**Open teak bookcase for living rooms**

**Who and why**
- For people furnishing small homes in the Scandinavian style of about 1960. They want a slim bookcase that shows books and good wood, not fittings.

**What it holds**
- Five rows of novels up to 200 mm tall. One row must also be resettable for A4 volumes (297 high, 210 deep).
- Shelves reset without tools, in steps of 35 mm or less.
- 20 kg of books per row. A loaded shelf sags no more than 3 mm.
- 10 kg of ornaments on top, which must not slide off the sides or down behind.

**Size and mass**
- At most 1,000 mm wide, 1,600 mm high and 300 mm out from the wall.
- At most 32 kg, so two people can carry it upstairs.
- 100 mm clear underneath for sweeping.

**The room**
- Dry and heated, with humidity that swings over the year.
- Stands against a wall with studs at 600 mm centres and a skirting board up to 18 mm thick and 120 mm high.

**Safety and wear**
- Must not tip when someone pulls forwards on the top with 150 N, even with the shelves empty.
- Must survive a sideways knock of 150 N at a foot.

**Looks**
- No shelf or wall fittings in view from the front.
- Visible shelf edges no thicker than 14 mm.

**Business**
- 500 a year.
- Works cost at most €350, for a shop price near €1,100.
- Made by a small furniture works, in batches. There is no money for special tooling beyond simple jigs.

The designer's answer:

**What the brief comes down to**

Books load each shelf with 200 N. The shelf itself weighs about 29 N, so its supports carry 229 N. The hard cases are sag over a long thin shelf, tipping of an empty case, and a knock on a foot. Cost and seasonal movement bear on the wood.

**Design decisions**

1. **Five bays, 900 mm wide.** Four bays of 240 mm leave about 218 mm clear for novels, and a fifth of 330 mm takes A4 volumes. With five bays of 240 mm, an A4 row would leave one other row 128 mm, or three 188 mm, too low for the tallest novels. With the legs and a raised edge on top, the height is 1,530 mm. A sixth bay would make 1,770 mm, over the limit. At the full 1,000 mm width a shelf would in time sag about 3.3 mm, so I stop at 900 mm, with 864 mm between the sides.

2. **18 mm boards, 22 mm shelves.** The shelf spans 852 mm between its supports. Taking 7,000 N/mm² for the plywood, sag is 5·229·852³/(384·7,000·203,000) = 1.3 mm when new. Creep adds some 80%, 2.3 mm in all. An 18 mm shelf would start at 2.3 mm and creep to 4.2 mm, over the limit. With 22 mm for all boards the bookcase would gain almost 3 kg more and pass 32 kg, so only the shelves are thicker. Each row loses 4 mm.

3. **Teak only where it shows or is worked.** Solid boards 240 mm wide would cup, and would change in depth with the seasons. They would also need some 33 litres of teak. The panels are therefore teak-faced plywood, with about 5 litres of solid teak in narrow strips whose grain runs lengthwise. The base is oak, with hidden corner blocks of beech and the aprons' oil tinted to match the case. The cost limit settles both choices.

4. **Shelves that hide their supports.** Four pins under each shelf would be cheap, but they show. Instead, a 3 mm spring-steel wire, bent square at both ends, plugs into two holes 160 mm apart in the side. A slot in the shelf's end slides over it. The slot is 3.5 mm high and leaves 9.25 mm of board above and below. The front lipping closes it. The slot's floor also keeps the wire in its holes.
   - The front end of each wire takes about 66 N at 6 mm from the side: 66·6/2.65 = 149 MPa.
   - The holes are 13 mm deep, which leaves 5 mm of the side. Their pitch is 30 mm, and eight steps make one 240 mm bay.

5. **A thin-looking edge on a 22 mm shelf.** Shelves, top and bottom get a solid lipping 32 mm deep. A 30 mm bevel underneath brings its front down to 12 mm. The bevel stays within solid wood, so no plywood core shows. Left square, the bottom would show its full 18 mm. The base stands 31 mm back from the front, clear of the bottom's bevel.

6. **A fence round the top.** The sides rise 72 mm above the top, and a 69 mm gallery rail closes the rear. A raised bead, 11 mm wide and 3 mm proud, runs up each side's front edge and back along its upper edge.

7. **Held by the wall.** Off the wall, about 22 N at the top tips the empty case (301 N × 0.105 m / 1.46 m). To resist 150 N by weight alone, the feet would have to stand some 730 mm in front of the centre of mass. Two stock angle brackets, 3 mm thick and 600 mm apart to suit the studs, therefore hold the rail. They sit in recesses in its upper edge, behind 3.5 mm of teak. Someone standing close could look down on them, so a 3 mm teak slip covers each. They set the case 16 mm off the wall and the legs 21 mm off, which clears the skirting.

8. **A framed base.** Legs on single bolts would be quicker to fit. A 150 N knock near the floor would then pull about 1.1 kN on one bolt in 18 mm plywood (150 × 140 / 19). Instead, four aprons are tenoned into the legs and corner blocks brace the joints. The legs are 150 mm high and taper from 38 to 20 mm on their inner faces. Each reaches 5 mm under a side, so part of the load goes straight down.

**Making, at 500 a year**

- **Panels:** sized, grooved, rebated and drilled on a router. Holes in board ends are drilled in a jig. The stopped rebate for the back ends in the cutter's 6 mm radius.
- **Lippings and caps:** sawn to section, tongues routed. They go on 0.3 mm proud and are sanded level, except that side lippings and caps are flush on the inside, where the shelves pass, and the bottom's lipping is flush underneath.
- **Slips:** sawn from teak offcuts to 30 × 29 × 3 mm, and left bare underneath for their tape.
- **Legs:** one shape for all four corners. They are sawn, mortised upright, then tapered on the router. Two flat outer faces give them something to lie on.
- **Aprons and blocks:** sawn with angled ends and drilled in jigs. The aprons' tenons are cut with a disc cutter.
- **Wires:** cut, bent twice and zinc-plated. The inside radius is 4.5 mm, or 1.5 diameters.
- **Bought:** 8 × 30 mm beech dowels, wood screws, nails, angle brackets and double-sided tape.
- **Finish:** oil after gluing, so that glue faces stay bare.

**Assembly**

1. Glue lippings and caps to their panels and sand them level.
2. Glue two legs to each long apron, then join the two frames with the end aprons. Glue and screw in the corner blocks.
3. Dowel bottom, top and rail into the left side. Add the right side and clamp.
4. Square the case, then glue and nail the 4 mm back into its rebates. It keeps the case from racking.
5. Screw the base on from below with six screws, and oil the wood.
6. On site, screw the brackets to the wall, push the case under them and drive the rail screws from above. Stick the slips over the brackets with double-sided tape, so that they can come off again.
7. Push in the wires and slide the shelves on.

**Check against the brief**

| Target | Verdict |
|---|---|
| Width, height | Met: 900 and 1,530 mm |
| Depth from wall | Met: 264 mm, to the front of the bead |
| Mass | Open: about 31 kg by estimate, only 1 kg under the limit; to be weighed |
| Clear underneath | Met: 118 mm under the aprons |
| Skirting, studs | Met: 21 mm behind the legs; brackets at 600 mm |
| Humidity swings | Not shown: plywood steadies the panels, but the glued strips and rail need a trial from dry to damp |
| Five rows of 200 mm | Met: about 218 mm clear |
| A4 row | Met: at least 308 mm clear in the 330 mm bay; shelf 241 mm deep. The other four rows keep their 218 mm |
| Resetting | Met: 30 mm steps, by hand |
| 20 kg, 3 mm sag | Met when new: 1.3 mm. Over years 2.3 mm by estimate; creep to be tested |
| Top, 10 kg | Fence met: 72 mm at the sides, 69 mm behind; load to be tested |
| 150 N pull | To be tested. In the middle, each bracket takes 72 N, about 38 MPa. At one end of the top, one takes about 175 N. A 2 mm bracket would then see some 210 MPa, close to the yield of mild steel; at 3 mm it is 210·(2/3)² = 93 MPa |
| 150 N knock | Leg about 3 MPa below its mortises; glued joints to be tested |
| No fittings in view | Met: the slips hide the brackets from someone standing close, too. The spare wire holes show |
| Shelf edge | Met: 12 mm on shelves, top and bottom |
| Cost | Not costed; materials and labour for a batch must be added up before release. Plywood panels, the oak base and stock fittings serve it |
| Tooling | Met: simple jigs only |

**Trade-offs, and what stays open**

- Only friction, about 9 N, keeps an empty shelf from being drawn out. A separate catch would show or need a tool. A child could pull one down: a step in the slots must hold it until lifted. It must also hold when a pull down on the front edge tips the rear up. This is missed: the step's shape is yet to be worked out and tested, and the model doesn't have it.
- The wires sit in plain holes in plywood. How hard books press on the plywood there is still to be worked out. Someone leaning hard on a shelf's front corner could bruise the holes. Unless a leaning test leaves them sound, they must be lined with metal sleeves.
- The case is not safe until it is fixed to the wall, so the brackets come with it and must be used.
- The screws into the end aprons need a short driver.

**Next**

1. Work out the step in the slots, and test it on an empty shelf.
2. Hold the model's release for it and for the costing.

design.py (build123d, millimetres) builds the pieces and their assembly, and ends with product, the parts list, where each made piece names the folder of its shop programs. Its other words: bodies: what moves as one, the first standing still; joins: how the copies of a body hold; joints: a tree, each at 0 in the pose drawn; after: joints that move first; stops: copies that meet at the end of a range; order: each copy with the way it comes from, and how far; show: about six seconds of the product at work; stands: false if it is held, hung or bolted down; mounted: what a wall, door or bench holds; comes_out: pulls right out; carries: the load of its use; yearly: how many are made in a year; spec: the ratings, loads, sizes and flows of such a product.

FILE: design.py
"""Open teak bookcase: a veneered case with four shelves on hidden wires, on a base with tapered legs."""
from math import atan, degrees, sqrt

from build123d import *


# Case. y = 0 is the front of the shelves; levels count from the case's underside.
WIDTH, HEIGHT = 900, 1530
DEPTH = 245
LEG_H = 150
BOARD, SHELF_T = 18, 22  # teak-faced plywood, bought calibrated within 0.2; thicker for the shelves, which creep
BAY, TALL_BAY, SHELVES = 240, 330, 4  # the tall bay takes A4 volumes, and is drawn lowest
EASE = 1  # chamfer on lippings, rail and aprons; the other edges are broken in sanding
INNER = WIDTH - 2 * BOARD
CASE_H = HEIGHT - LEG_H
TOP_Z = BOARD + TALL_BAY + SHELVES * BAY

# Beaded moulding on the front and upper edges of the sides
BEAD_W, BEAD_H, CORNER_R = 11, 3, 15  # the bead's edges are rounded by its height
BEAD_END_R = 6  # the bead is rounded off at its lower end
MOULDING = 15  # solid wood behind the bead
SHOULDER_Z = CASE_H - BEAD_H
SIDE_H = SHOULDER_Z - MOULDING
RAIL_H = SHOULDER_Z - TOP_Z

# Lippings of top, shelves and bottom
NOSE, BEVEL = 12, 30  # thickness at the front edge; width of the bevel under it
LIP_W = 32
TONGUE, GROOVE_W, GROOVE_DEPTH = 6, 6.2, 6.5  # square tongue, and its groove with room for glue
STUB, STUB_GROOVE = 4, 4.5  # the shorter tongue of side lippings and caps, and its groove
FLUSH = 0.3  # lippings and caps go on so much proud of their panels, and are then sanded level
MOULDING_W = BOARD + FLUSH  # side lippings and caps go on flush inside; their outside is drawn unsanded
CUTTER_R = 6  # left where a rebate, tongue or recess stops

# Back
BACK_T, REBATE, BACK_PLAY = 4, 12, 0.5
BACK_Y = DEPTH - BACK_T
BACK_W, BACK_H = INNER + 2 * (REBATE - BACK_PLAY), TOP_Z - 2 * BACK_PLAY
NAIL_D, NAIL_L, NAIL_HEAD, NAIL_RIM, NAIL_POINT = 1.4, 20, 3.2, 0.6, 2.2  # stock wire nails
NAIL_PITCH, SIDE_NAILS, END_NAILS = 140, 10, 6

# Shelf supports
WIRE_D, WIRE_R, WIRE_CHAMFER = 3, 6, 0.5  # hard-drawn spring wire; radius on its centre line
WIRE_Y, WIRE_SPAN = 52, 160  # front column of holes, and from there to the rear one
WIRE_IN, WIRE_OUT = 13, 6  # in the side; centre line off the side
HOLE_D, HOLE_PITCH, HOLE_Z, HOLE_ROWS = 3.2, 30, 159, 34
SLOT_W, SLOT_DEPTH = 3.5, 7.5
SHELF_GAP = 1
SHELF_L = INNER - 2 * SHELF_GAP
WIRE_YS = [WIRE_Y, WIRE_Y + WIRE_SPAN]
WIRE_ZS = [BOARD / 2 + TALL_BAY + n * BAY for n in range(SHELVES)]

# Dowels and screws
DOWEL_D, DOWEL_L = 8, 30  # stock fluted dowels, in holes of their size
FLUTE_R, DOWEL_CHAMFER = 0.4, 1
GLUE_ROOM, FACE_BORE = 1, 12  # under each end of a dowel; hole in a side
END_BORE = DOWEL_L + 2 * GLUE_ROOM - FACE_BORE
DOWEL_YS = [WIRE_Y + n * WIRE_SPAN / 2 for n in range(3)]
DOWEL_ZS = [BOARD / 2, TOP_Z - BOARD / 2]
RAIL_Y = DEPTH - BOARD / 2
RAIL_DOWEL_ZS = [14, 40]  # above the top
SIDE_DOWELS = [(y, z) for z in DOWEL_ZS for y in DOWEL_YS] + [(RAIL_Y, TOP_Z + z) for z in RAIL_DOWEL_ZS]
SCREW_D, CLEAR_D, PILOT_D, SINK_D = 3.5, 4, 2.5, 7  # stock countersunk wood screws and their holes
BASE_SCREW_L, BLOCK_SCREW_L, PILOT_ROOM = 45, 30, 1

# Base
BASE_W = 874
BASE_SETBACK = 1  # from the bevel under the bottom, and from the bottom's rear edge
LEG_TOP, LEG_FOOT, LEG_R = 38, 20, 3  # square
APRON_H = 32
APRON_T, APRON_SETBACK = 22, 5
TENON, MORTISE_W = 10, 10.2  # as high as the apron, in mortises that are open at the leg's top
MITRE_GAP = 1  # keeps the tips of two tenons apart, so that their shoulders close
BLOCK_L, BLOCK_W, BLOCK_SCREW_X = 96, 22, 34  # as high as the aprons
BASE_D, BASE_Y = BACK_Y - BEVEL - 2 * BASE_SETBACK, (BACK_Y + BEVEL) / 2  # its depth and its middle
TAPER = (LEG_TOP - LEG_FOOT) / LEG_H
TAPER_ANGLE = degrees(atan(TAPER))
APRON_MID = APRON_SETBACK + APRON_T / 2
APRON_IN = APRON_SETBACK + APRON_T
BLOCK_PILOT_X = APRON_IN + BLOCK_SCREW_X * sqrt(2)  # from a leg's outer face to where a block's screw enters
BLOCK_PILOT = BLOCK_SCREW_L - (BLOCK_L / 2 - BLOCK_SCREW_X) + PILOT_ROOM
BASE_PILOT = BASE_SCREW_L - APRON_H + PILOT_ROOM
BLOCK_MID = APRON_IN + (BLOCK_L - BLOCK_W) / 2 / sqrt(2)  # from a leg's outer faces to the middle of its block
BASE_SCREWS = [(s * (BASE_W / 2 - BLOCK_MID), BASE_Y + t * (BASE_D / 2 - (BLOCK_MID if s else APRON_MID)))
               for t in (-1, 1) for s in (-1, 0, 1)]  # through each block, and the middle of each long apron

# Wall restraint: two stock angle brackets, let into the gallery rail's upper edge and turned down behind it
BRACKET_L, BRACKET_W, BRACKET_T = 30, 20, 3
SLIP_W, SLIP_L, SLIP_T = 30, BRACKET_L - 1, 3  # teak over each bracket, flush with the rail and just short of the wall
BRACKET_XS = [-300, 300]  # for wall studs at 600 centres
BRACKET_TIP, BRACKET_DROP = 5, 12  # from its tip to the rail's screw; from its corner to the wall's screw
RECESS_PLAY = 0.5  # round the bracket
RAIL_SCREW_L = 25
WALL_SCREW_D, WALL_SCREW_L, WALL_CLEAR_D = 4, 50, 4.5  # into a stud, or a plug that suits the wall
BRACKET_REACH = BRACKET_L - BRACKET_TIP  # from the rail's middle to the wall; leaves room for a skirting board
RECESS_W, RECESS_DEPTH = BRACKET_W + 2 * RECESS_PLAY, BOARD / 2 + BRACKET_TIP + RECESS_PLAY
RAIL_PILOT = SLIP_T + RAIL_SCREW_L + PILOT_ROOM  # from the rail's upper edge

ON_FLOOR = (Align.CENTER, Align.CENTER, Align.MIN)
FROM_FRONT = (Align.CENTER, Align.MIN, Align.CENTER)


def eased_section(w, h):
    """A strip's section, centred across, with the two corners at h = 0 broken."""
    return [(-w / 2 + EASE, 0), (w / 2 - EASE, 0), (w / 2, -EASE), (w / 2, -h), (-w / 2, -h), (-w / 2, -EASE)]


APRON_SECTION = [(y, -APRON_H - z) for y, z in eased_section(APRON_T, APRON_H)]
RAIL_SECTION = [(y, RAIL_H + z) for y, z in eased_section(BOARD, RAIL_H)]


def side(hand):
    """Inner face on x = 0; hand is -1 on the left and 1 on the right."""
    with BuildPart() as panel:
        with BuildSketch(Plane.YZ):
            with Locations((MOULDING, 0)):
                Rectangle(DEPTH - MOULDING, SIDE_H, align=Align.MIN)
        extrude(amount=hand * BOARD)
        with BuildSketch(Plane.YZ.offset(hand * MOULDING_W / 2)):  # grooves for lipping and cap, gauged from the inner face
            with Locations((MOULDING, SIDE_H)):
                Rectangle(STUB_GROOVE, SIDE_H, align=(Align.MIN, Align.MAX))
                Rectangle(DEPTH - MOULDING, STUB_GROOVE, align=(Align.MIN, Align.MAX))
        extrude(amount=GROOVE_W / 2, both=True, mode=Mode.SUBTRACT)
        with BuildSketch(Plane.YZ):  # stopped rebate for the back
            with Locations((BACK_Y + CUTTER_R, TOP_Z / 2)):
                SlotCenterToCenter(TOP_Z, 2 * CUTTER_R, rotation=90)
            with Locations((BACK_Y, 0)):
                Rectangle(BACK_T, TOP_Z, align=Align.MIN)
        extrude(amount=hand * REBATE, mode=Mode.SUBTRACT)
        with BuildSketch(Plane.YZ):  # dowel holes
            with Locations(SIDE_DOWELS):
                Circle(DOWEL_D / 2)
        extrude(amount=hand * FACE_BORE, mode=Mode.SUBTRACT)
        with BuildSketch(Plane.YZ):  # two columns of holes for the shelf wires
            with Locations((WIRE_Y, HOLE_Z)), GridLocations(WIRE_SPAN, HOLE_PITCH, 2, HOLE_ROWS, align=Align.MIN):
                Circle(HOLE_D / 2)
        extrude(amount=hand * WIRE_IN, mode=Mode.SUBTRACT)
    return panel.part


def make_left_side():
    return side(-1)


def make_right_side():
    return side(1)


def make_side_lipping():
    with BuildPart() as lipping:
        with BuildSketch(Plane.YZ) as bead:
            with Locations((-BEAD_H, 0)):
                Rectangle(MOULDING + BEAD_H, CASE_H, align=Align.MIN)
            fillet(bead.vertices().group_by(Axis.Y)[-1].sort_by(Axis.X)[0], CORNER_R)
        extrude(amount=BEAD_W / 2, both=True)
        rim = lipping.faces().filter_by(Axis.X).edges()
        fillet(rim - rim.group_by(Axis.Y)[-1] - rim.group_by(Axis.Z)[0], BEAD_H)
        with BuildSketch(Plane.YZ) as body:
            Rectangle(MOULDING, SHOULDER_Z, align=Align.MIN)
            fillet(body.vertices().group_by(Axis.Y)[-1].sort_by(Axis.X)[0], CORNER_R - BEAD_H)
        extrude(amount=MOULDING_W / 2, both=True)
        with BuildSketch(Plane.YZ):  # rounded lower end
            with Locations((-BEAD_H, 0)):
                Rectangle(BEAD_END_R, BEAD_END_R, align=Align.MIN)
                Circle(BEAD_END_R, align=Align.MIN, mode=Mode.SUBTRACT)
        extrude(amount=MOULDING_W / 2, both=True, mode=Mode.SUBTRACT)
        with BuildSketch(Plane.YZ):  # the tongue stops under that of the cap
            with Locations((MOULDING, SIDE_H - STUB_GROOVE)):
                Rectangle(STUB, SIDE_H - STUB_GROOVE, align=(Align.MIN, Align.MAX))
                Circle(CUTTER_R, align=(Align.MIN, Align.CENTER), mode=Mode.SUBTRACT)
        extrude(amount=TONGUE / 2, both=True)
    return lipping.part


def make_side_cap():
    with BuildPart() as cap:
        with BuildSketch(Plane.XZ) as section:
            Rectangle(BEAD_W, MOULDING + BEAD_H, align=(Align.CENTER, Align.MIN))
            fillet(section.vertices().group_by(Axis.Y)[-1], BEAD_H)
            Rectangle(MOULDING_W, MOULDING, align=(Align.CENTER, Align.MIN))
            Rectangle(TONGUE, STUB, align=(Align.CENTER, Align.MAX))
        extrude(amount=MOULDING - DEPTH)
    return cap.part


def ends(length):
    """The two end faces of a piece that lies along x, looking outward."""
    return [Location((s * length / 2, 0, 0), (0, s * 90, 0)) for s in (-1, 1)]


def make_top():
    with BuildPart() as top:
        with Locations((0, LIP_W, 0)):
            Box(INNER, BACK_Y - LIP_W, BOARD, align=FROM_FRONT)
            Box(INNER, GROOVE_DEPTH, GROOVE_W, align=FROM_FRONT, mode=Mode.SUBTRACT)
        with Locations([Pos(0, y, 0) * end for y in DOWEL_YS for end in ends(INNER)]):
            Hole(DOWEL_D / 2, END_BORE)
    return top.part


def make_bottom():
    with BuildPart() as bottom:
        with Locations((0, LIP_W, 0)):
            Box(INNER, BACK_Y - LIP_W, BOARD, align=FROM_FRONT)
            Box(INNER, GROOVE_DEPTH, GROOVE_W, align=FROM_FRONT, mode=Mode.SUBTRACT)
        with Locations([Pos(0, y, 0) * end for y in DOWEL_YS for end in ends(INNER)]):
            Hole(DOWEL_D / 2, END_BORE)
        with Locations([(x, y, -BOARD / 2) for x, y in BASE_SCREWS]):
            Hole(PILOT_D / 2, BASE_PILOT)
    return bottom.part


def make_shelf():
    with BuildPart() as shelf:
        with Locations((0, LIP_W, 0)):
            Box(SHELF_L, BACK_Y - LIP_W, SHELF_T, align=FROM_FRONT)
            Box(SHELF_L, GROOVE_DEPTH, GROOVE_W, align=FROM_FRONT, mode=Mode.SUBTRACT)
        with GridLocations(SHELF_L, 0, 2, 1):  # slots for the wires
            Box(2 * SLOT_DEPTH, BACK_Y, SLOT_W, align=FROM_FRONT, mode=Mode.SUBTRACT)
    return shelf.part


def tongued_lipping(board, length):
    """Bevelled underneath, for a panel as thick as board."""
    h, rear = board / 2, LIP_W + TONGUE
    with BuildPart() as lipping:
        with BuildSketch(Plane.YZ):
            Polygon((0, h - NOSE), (BEVEL, -h), (rear, -h), (rear, h), (EASE, h), (0, h - EASE), align=None)
        extrude(amount=length / 2, both=True)
        with Locations([(0, LIP_W, s * (board + TONGUE) / 4) for s in (-1, 1)]):  # cheeks of the tongue
            Box(length, TONGUE, (board - TONGUE) / 2, align=FROM_FRONT, mode=Mode.SUBTRACT)
    return lipping.part


def make_top_lipping():
    return tongued_lipping(BOARD, INNER)


def make_shelf_lipping():
    return tongued_lipping(SHELF_T, SHELF_L)


def make_bottom_lipping():
    return tongued_lipping(BOARD, INNER)


def make_gallery_rail():
    with BuildPart() as rail:
        with BuildSketch(Plane.YZ):
            Polygon(*RAIL_SECTION, align=None)
        extrude(amount=INNER / 2, both=True)
        with Locations([Pos(0, 0, z) * end for z in RAIL_DOWEL_ZS for end in ends(INNER)]):
            Hole(DOWEL_D / 2, END_BORE)
        with BuildSketch(Plane.XZ.offset(-BOARD / 2)):  # recesses for the wall brackets, open to the rear
            with Locations([(x, RAIL_H - SLIP_T - BRACKET_T + CUTTER_R) for x in BRACKET_XS]):
                SlotCenterToCenter(RECESS_W, 2 * CUTTER_R)
        extrude(amount=RECESS_DEPTH, mode=Mode.SUBTRACT)
        with Locations([(x, 0, RAIL_H) for x in BRACKET_XS]):
            Hole(PILOT_D / 2, RAIL_PILOT)
    return rail.part


def make_back():
    with BuildPart() as back:
        Box(BACK_W, BACK_T, BACK_H, align=FROM_FRONT)
    return back.part


def make_leg():
    """The outer corner stands on the z axis; both inner faces taper."""
    with BuildPart() as leg:
        with BuildSketch():
            Rectangle(LEG_FOOT, LEG_FOOT, align=Align.MIN)
        with BuildSketch(Plane.XY.offset(LEG_H)):
            Rectangle(LEG_TOP, LEG_TOP, align=Align.MIN)
        loft(ruled=True)
        fillet(leg.edges() - leg.edges().group_by(Axis.Z)[-1], LEG_R)
        with BuildSketch(Plane.XY.offset(LEG_H)):  # two mortises that meet
            for mouth in ((LEG_TOP, APRON_MID), (APRON_MID, LEG_TOP)):
                SlotCenterPoint(mouth, (APRON_MID, APRON_MID), MORTISE_W)
        extrude(amount=-APRON_H, mode=Mode.SUBTRACT)
    return leg.part


def apron(span, screw_xs):
    """Fits between two legs that measure span over their outer faces; top on z = 0, inner face toward +y."""
    with BuildPart() as rail:
        with BuildSketch(Plane.YZ):
            Polygon(*APRON_SECTION, align=None)
        extrude(amount=span / 2, both=True)
        for s in (-1, 1):
            split(bisect_by=Plane((s * (span / 2 - LEG_TOP), 0, 0), z_dir=(-s, 0, -TAPER)))
        with BuildSketch() as tenons:  # mitred on the inner side
            Rectangle(span - 2 * APRON_MID, TENON)
            chamfer(tenons.vertices().group_by(Axis.Y)[-1], TENON / 2 + MITRE_GAP)
        extrude(amount=-APRON_H)
        for s in (-1, 1):
            with Locations(Plane((s * (span / 2 - BLOCK_PILOT_X), APRON_T / 2, -APRON_H / 2), z_dir=(-s, 1, 0))):
                Hole(PILOT_D / 2, BLOCK_PILOT)
        for x in screw_xs:
            with Locations(Location((x, 0, -APRON_H), (180, 0, 0))):
                CounterSinkHole(CLEAR_D / 2, SINK_D / 2, counter_sink_angle=90)
    return rail.part


def make_long_apron():
    return apron(BASE_W, [0])


def make_end_apron():
    return apron(BASE_D, [])


BLOCK_HOLES = [Location((s * BLOCK_SCREW_X, 0, 0), (-90, 0, 0)) for s in (-1, 1)]


def make_corner_block():
    """Long face on y = 0, mitres toward -y."""
    with BuildPart() as block:
        with BuildSketch():
            Trapezoid(BLOCK_L, BLOCK_W, 45, rotation=180, align=(Align.CENTER, Align.MIN))
        extrude(amount=APRON_H / 2, both=True)
        with Locations(*BLOCK_HOLES, Location((0, -BLOCK_W / 2, -APRON_H / 2), (180, 0, 0))):
            CounterSinkHole(CLEAR_D / 2, SINK_D / 2, counter_sink_angle=90)
    return block.part


def make_shelf_wire():
    """The ends point to -x; the side's face lies on x = 0."""
    with BuildPart() as wire:
        with BuildLine():
            FilletPolyline((-WIRE_IN, -WIRE_SPAN / 2), (WIRE_OUT, -WIRE_SPAN / 2),
                           (WIRE_OUT, WIRE_SPAN / 2), (-WIRE_IN, WIRE_SPAN / 2), radius=WIRE_R)
        with BuildSketch(Plane.YZ.offset(-WIRE_IN)):
            with Locations((-WIRE_SPAN / 2, 0)):
                Circle(WIRE_D / 2)
        sweep()
        chamfer(wire.faces().filter_by(GeomType.PLANE).edges(), WIRE_CHAMFER)
    return wire.part


WALL_HOLE = Location((0, BRACKET_REACH - BRACKET_T, -BRACKET_DROP), (90, 0, 0))


def make_wall_bracket():
    """Upper face on z = 0, the rail's screw on the z axis, the wall toward +y."""
    with BuildPart() as bracket:
        with BuildSketch(Plane.YZ) as section:
            with Locations((-BRACKET_TIP, -BRACKET_L)):
                Rectangle(BRACKET_L, BRACKET_L, align=Align.MIN)
                Rectangle(BRACKET_L - BRACKET_T, BRACKET_L - BRACKET_T, align=Align.MIN, mode=Mode.SUBTRACT)
            to_corner = Axis((0, 0, 0), (1, 1, 0))
            fillet(section.vertices().sort_by(to_corner)[-2], BRACKET_T)
            fillet(section.vertices().sort_by(to_corner)[-1], 2 * BRACKET_T)
        extrude(amount=BRACKET_W / 2, both=True)
        CounterSinkHole(CLEAR_D / 2, SINK_D / 2, counter_sink_angle=90)
        with Locations(WALL_HOLE):
            CounterSinkHole(WALL_CLEAR_D / 2, WALL_SCREW_D, counter_sink_angle=90)
    return bracket.part


def make_bracket_slip():
    """Lies on the bracket's upper face, from its tip toward the wall."""
    with BuildPart() as slip:
        with Locations((0, -BRACKET_TIP, 0)):
            Box(SLIP_W, SLIP_L, SLIP_T, align=(Align.CENTER, Align.MIN, Align.MIN))
    return slip.part


def make_dowel():
    with BuildPart() as pin:
        Cylinder(DOWEL_D / 2, DOWEL_L)
        chamfer(pin.edges().filter_by(GeomType.CIRCLE), DOWEL_CHAMFER)
        with PolarLocations(DOWEL_D / 2, 2 * DOWEL_D, start_angle=90 / DOWEL_D):
            Cylinder(FLUTE_R, DOWEL_L, mode=Mode.SUBTRACT)
    return pin.part


def wood_screw(d, length):
    r = d / 2
    with BuildPart() as screw:
        with BuildSketch(Plane.XZ):
            Polygon((0, 0), (d, 0), (r, -r), (r, 1.2 * d - length), (0.15, -length), (0, -length), align=None)
        revolve(axis=Axis.Z)
    return screw.part


def make_base_screw():
    return wood_screw(SCREW_D, BASE_SCREW_L)


def make_block_screw():
    return wood_screw(SCREW_D, BLOCK_SCREW_L)


def make_rail_screw():
    return wood_screw(SCREW_D, RAIL_SCREW_L)


def make_wall_screw():
    return wood_screw(WALL_SCREW_D, WALL_SCREW_L)


def make_nail():
    r, tip = NAIL_D / 2, NAIL_RIM - NAIL_L
    with BuildPart() as nail:
        with BuildSketch(Plane.XZ):
            Polygon((0, NAIL_RIM), (NAIL_HEAD / 2, NAIL_RIM), (NAIL_HEAD / 2, 0), (r, 0),
                    (r, tip + NAIL_POINT), (0.1, tip), (0, tip), align=None)
        revolve(axis=Axis.Z)
    return nail.part


# Places. Corners and aprons count anticlockwise from the front left leg; apron k runs from leg k to the next.
CASE, ALONG_X, HANDS = Pos(0, 0, LEG_H), Rot(0, 90, 0), (-1, 1)
SPANS = [BASE_W, BASE_D] * 2
CORNERS = [Pos(0, BASE_Y, 0) * Rot(0, 0, 90 * k) * Pos(-SPANS[k] / 2, -SPANS[k - 1] / 2, 0) for k in range(4)]
APRONS = [corner * Pos(span / 2, APRON_MID, LEG_H) for corner, span in zip(CORNERS, SPANS)]
BLOCKS = [corner * Pos(APRON_IN, APRON_IN, LEG_H - APRON_H / 2) * Rot(0, 0, -45) * Pos(0, BLOCK_L / 2, 0) for corner in CORNERS]
BRACKETS = [CASE * Pos(x, RAIL_Y, SHOULDER_Z - SLIP_T) for x in BRACKET_XS]
DOWEL_X = (INNER + FACE_BORE - END_BORE) / 2
SHELF_PLACES = [CASE * Pos(0, 0, z - (SLOT_W - WIRE_D) / 2) for z in WIRE_ZS]
WIRES = [CASE * Pos(s * INNER / 2, WIRE_Y + WIRE_SPAN / 2, z) * Rot(0, 0, 90 + 90 * s) for z in WIRE_ZS for s in HANDS]
NAILS = [(s * (INNER + REBATE) / 2, TOP_Z / 2 + (n - (SIDE_NAILS - 1) / 2) * NAIL_PITCH) for s in HANDS for n in range(SIDE_NAILS)]
NAILS += [((n - (END_NAILS - 1) / 2) * NAIL_PITCH, z) for z in DOWEL_ZS for n in range(END_NAILS)]

if __name__ == "__main__":
    side_lipping, side_cap, shelf, shelf_lipping = make_side_lipping(), make_side_cap(), make_shelf(), make_shelf_lipping()
    leg, long_apron, end_apron, corner_block = make_leg(), make_long_apron(), make_end_apron(), make_corner_block()
    shelf_wire, dowel = make_shelf_wire(), make_dowel()
    wall_bracket, bracket_slip = make_wall_bracket(), make_bracket_slip()
    rail_screw, wall_screw = make_rail_screw(), make_wall_screw()
    base_screw, block_screw, nail = make_base_screw(), make_block_screw(), make_nail()
    assembly = Compound(children=[
        CASE * Pos(-INNER / 2, 0, 0) * make_left_side(),  # Left side-1
        CASE * Pos(INNER / 2, 0, 0) * make_right_side(),  # Right side-1
        *[CASE * Pos(s * (INNER + MOULDING_W) / 2, 0, 0) * side_lipping for s in HANDS],  # Side lipping
        *[CASE * Pos(s * (INNER + MOULDING_W) / 2, MOULDING, SIDE_H) * side_cap for s in HANDS],  # Side cap
        CASE * Pos(0, 0, DOWEL_ZS[0]) * make_bottom(),  # Bottom-1
        CASE * Pos(0, 0, DOWEL_ZS[0]) * make_bottom_lipping(),  # Bottom lipping-1
        CASE * Pos(0, 0, DOWEL_ZS[1]) * make_top(),  # Top-1
        CASE * Pos(0, 0, DOWEL_ZS[1]) * make_top_lipping(),  # Top lipping-1
        CASE * Pos(0, RAIL_Y, TOP_Z) * make_gallery_rail(),  # Gallery rail-1
        CASE * Pos(0, BACK_Y, TOP_Z / 2) * make_back(),  # Back-1
        *[CASE * Pos(s * DOWEL_X, y, z) * ALONG_X * dowel for s in HANDS for z in DOWEL_ZS for y in DOWEL_YS],  # Case dowel
        *[CASE * Pos(s * DOWEL_X, RAIL_Y, TOP_Z + z) * ALONG_X * dowel for s in HANDS for z in RAIL_DOWEL_ZS],  # Rail dowel
        *[CASE * Pos(x, DEPTH, z) * Rot(-90, 0, 0) * nail for x, z in NAILS],  # Nail
        *[place * leg for place in CORNERS],  # Leg
        *[place * long_apron for place in APRONS[::2]],  # Long apron
        *[place * end_apron for place in APRONS[1::2]],  # End apron
        *[place * corner_block for place in BLOCKS],  # Corner block
        *[place * hole * block_screw for place in BLOCKS for hole in BLOCK_HOLES],  # Block screw
        *[Pos(x, y, LEG_H - APRON_H) * Rot(180, 0, 0) * base_screw for x, y in BASE_SCREWS],  # Base screw
        *[place * shelf_wire for place in WIRES],  # Shelf wire
        *[place * shelf for place in SHELF_PLACES],  # Shelf
        *[place * shelf_lipping for place in SHELF_PLACES],  # Shelf lipping
        *[place * wall_bracket for place in BRACKETS],  # Wall bracket
        *[place * bracket_slip for place in BRACKETS],  # Bracket slip
        *[place * rail_screw for place in BRACKETS],  # Rail screw
        *[place * WALL_HOLE * wall_screw for place in BRACKETS],  # Wall screw
    ])


def copies(name, first, count):
    return [f"{name}-{n}" for n in range(first, first + count)]


def put(names, way, travel=40):
    return {"put": names, "from": list(way), "travel": travel}


def group(name, first, *steps):
    return {"group": name, "steps": [{"put": [first]}, *steps]}


def made(material, finish, *names):
    return {name: {"folder": name.lower().replace(" ", "_"), "material": material, "finish": finish} for name in names}


DOWEL = {"bought": f"wood dowel {DOWEL_D} x {DOWEL_L}, beech, fluted", "material": "beech", "finish": "beech", "grams": 1.0}
LEFT, RIGHT, FRONT, REAR, ABOVE, BELOW = (-1, 0, 0), (1, 0, 0), (0, -1, 0), (0, 1, 0), (0, 0, 1), (0, 0, -1)
SIDES = ["Left side-1", "Right side-1"]
RAILS = ["Long apron-1", "End apron-1", "Long apron-2", "End apron-2"]
DIAGONALS = [(1, 1, 0), (-1, 1, 0), (-1, -1, 0), (1, -1, 0)]
LEVELS = range(1, SHELVES + 1)
SUPPORTS = [(hand, n) for n in LEVELS for hand in ("left", "right")]
PULL = 3 * WIRE_IN  # a wire drawn clear of its holes

glued = [("Bottom lipping-1", "Bottom-1"), ("Top lipping-1", "Top-1"), ("Gallery rail-1", "Top-1")]
glued += [(f"Shelf lipping-{n}", f"Shelf-{n}") for n in LEVELS]
glued += [(f"Bracket slip-{n}", f"Wall bracket-{n}") for n in (1, 2)]  # with double-sided tape, so that they can come off again
glued += [("Back-1", panel) for panel in SIDES + ["Top-1", "Bottom-1"]]
for k, panel in enumerate(SIDES):  # cap and lipping hold by their tongues; the glue between them only closes the seam
    glued += [(f"Side lipping-{k + 1}", panel), (f"Side cap-{k + 1}", panel), (f"Side cap-{k + 1}", f"Side lipping-{k + 1}")]
    for cross, pins in (("Bottom-1", copies("Case dowel", 6 * k + 1, 3)), ("Top-1", copies("Case dowel", 6 * k + 4, 3)),
                        ("Gallery rail-1", copies("Rail dowel", 2 * k + 1, 2))):
        glued += [(cross, panel)] + [(pin, host) for pin in pins for host in (cross, panel)]
for k, rail in enumerate(RAILS):
    for end in (0, 1):
        corner = (k + end) % 4 + 1
        glued += [(rail, f"Leg-{corner}"), (rail, f"Corner block-{corner}")]

product = {
    "name": "Open teak bookcase",
    "yearly": 500,
    "pieces": {
        **made("plywood", "teak", "Left side", "Right side", "Top", "Bottom", "Shelf", "Back"),  # bought with teak face veneers
        **made("teak", "teak", "Side lipping", "Side cap", "Top lipping", "Bottom lipping", "Shelf lipping", "Gallery rail", "Bracket slip"),
        **made("oak", "oak", "Leg"),
        **made("oak", "teak", "Long apron", "End apron"),  # the oil is tinted to match the case
        **made("beech", "beech", "Corner block"),
        **made("spring steel", "zinc steel", "Shelf wire"),
        "Case dowel": DOWEL,
        "Rail dowel": DOWEL,
        "Base screw": {"bought": f"WOOD {SCREW_D}x{BASE_SCREW_L}"},
        "Block screw": {"bought": f"WOOD {SCREW_D}x{BLOCK_SCREW_L}"},
        "Wall bracket": {"bought": f"angle bracket {BRACKET_L} x {BRACKET_L} x {BRACKET_W} x {BRACKET_T}, countersunk, zinc steel",
                         "material": "mild steel", "finish": "zinc steel", "grams": 25},
        "Rail screw": {"bought": f"WOOD {SCREW_D}x{RAIL_SCREW_L}"},
        "Wall screw": {"bought": f"WOOD {WALL_SCREW_D}x{WALL_SCREW_L}"},
        "Nail": {"bought": "nail 1.4 x 20, flat head 3.2, steel", "material": "mild steel wire", "finish": "bright steel", "grams": 0.25},
    },
    "bodies": {"case": SIDES, **{f"shelf {n}": [f"Shelf-{n}", f"Shelf lipping-{n}"] for n in LEVELS},
               **{f"{hand} wire {n}": [f"Shelf wire-{k + 1}"] for k, (hand, n) in enumerate(SUPPORTS)}},
    "joins": [[a, b, "glue"] for a, b in glued],
    "joints": [*[{"name": f"slide {n}", "type": "slide", "on": "case", "moves": f"shelf {n}", "at": [0, WIRE_Y, LEG_H + z],
                  "axis": FRONT, "range": [0, DEPTH], "comes_out": True} for n, z in zip(LEVELS, WIRE_ZS)],
               *[{"name": f"{hand} pull {n}", "type": "slide", "on": "case", "moves": f"{hand} wire {n}", "at": list(place.position),
                  "axis": RIGHT if hand == "left" else LEFT, "range": [0, PULL], "comes_out": True, "after": {f"slide {n}": DEPTH}}
                 for (hand, n), place in zip(SUPPORTS, WIRES)]],
    "stops": [*[{"joint": f"slide {n}", "at": 0, "between": [f"Shelf-{n}", "Back-1"]} for n in LEVELS],
              *[{"joint": f"{hand} pull {n}", "at": 0, "between": [f"Shelf wire-{k + 1}", SIDES[k % 2]]} for k, (hand, n) in enumerate(SUPPORTS)]],
    "order": [
        group("rear frame", "Long apron-2", put(["Leg-3"], RIGHT), put(["Leg-4"], LEFT)),
        group("base", "Long apron-1", put(["Leg-1"], LEFT), put(["Leg-2"], RIGHT),
              put(copies("End apron", 1, 2), REAR), put(["@rear frame"], REAR),
              put(copies("Corner block", 1, 4), ABOVE),
              *[put(copies("Block screw", 2 * k + 1, 2), way) for k, way in enumerate(DIAGONALS)]),
        *[group(f"side {k + 1}", panel, put([f"Side cap-{k + 1}"], ABOVE), put([f"Side lipping-{k + 1}"], FRONT))
          for k, panel in enumerate(SIDES)],
        group("bottom", "Bottom-1", put(["Bottom lipping-1"], FRONT)),
        group("top", "Top-1", put(["Top lipping-1"], FRONT)),
        *[group(f"shelf {n}", f"Shelf-{n}", put([f"Shelf lipping-{n}"], FRONT)) for n in LEVELS],
        {"put": ["@side 1"]},
        put(copies("Case dowel", 1, 6) + copies("Rail dowel", 1, 2), RIGHT),
        put(["@bottom"], RIGHT), put(["@top"], RIGHT), put(["Gallery rail-1"], RIGHT),
        put(copies("Case dowel", 7, 6) + copies("Rail dowel", 3, 2), RIGHT),
        put(["@side 2"], RIGHT),
        put(["Back-1"], REAR), put(copies("Nail", 1, len(NAILS)), REAR),
        put(["@base"], BELOW), put(copies("Base screw", 1, len(BASE_SCREWS)), BELOW, 60),
        # The brackets go on the wall first; the case is pushed under them, and screwed to them from above
        *[group(f"restraint {n}", f"Wall bracket-{n}", put([f"Wall screw-{n}"], FRONT, 80)) for n in (1, 2)],
        put(["@restraint 1"], REAR), put(["@restraint 2"], REAR), put(copies("Rail screw", 1, 2), ABOVE),
        put(copies("Bracket slip", 1, 2), ABOVE),
        put(copies("Shelf wire", 1, len(WIRES))[::2], RIGHT), put(copies("Shelf wire", 1, len(WIRES))[1::2], LEFT),
        *[put([f"@shelf {n}"], FRONT, DEPTH + 20) for n in LEVELS],
    ],
    "show": [{"move": {"slide 3": DEPTH}, "seconds": 2}, {"move": {"left pull 3": PULL, "right pull 3": PULL}, "seconds": 1},
             {"move": {"left pull 3": 0, "right pull 3": 0}, "seconds": 1}, {"move": {"slide 3": 0}, "seconds": 2}],
    # In use it is screwed to the wall, which keeps it from tipping; its legs carry the weight
    "stands": False, "mounted": copies("Wall bracket", 1, 2) + copies("Wall screw", 1, 2),
    "carries": [*[{"on": [f"Shelf-{n}"], "newtons": 200} for n in LEVELS],
                {"on": ["Bottom-1"], "newtons": 200}, {"on": ["Top-1"], "newtons": 100}],
    "spec": {"size": [WIDTH, BEAD_H + RAIL_Y + BRACKET_REACH - BRACKET_T + WALL_SCREW_L, HEIGHT],  # to the tips of the wall screws
             "grams": 30700,
             "loads": [{"on": "Shelf lipping-3", "newtons": 250, "way": BELOW, "at": [0, LIP_W / 2, LEG_H + WIRE_ZS[2] + SHELF_T / 2]},  # a hand leans
                       {"on": "Top lipping-1", "newtons": 200, "way": FRONT, "at": [0, LIP_W / 2, LEG_H + TOP_Z]},  # a pull against the wall brackets
                       {"on": "Leg-1", "newtons": 200, "way": RIGHT, "at": [-BASE_W / 2, BASE_Y - BASE_D / 2 + LEG_FOOT / 2, LEG_FOOT / 2]}]},  # a knock
}
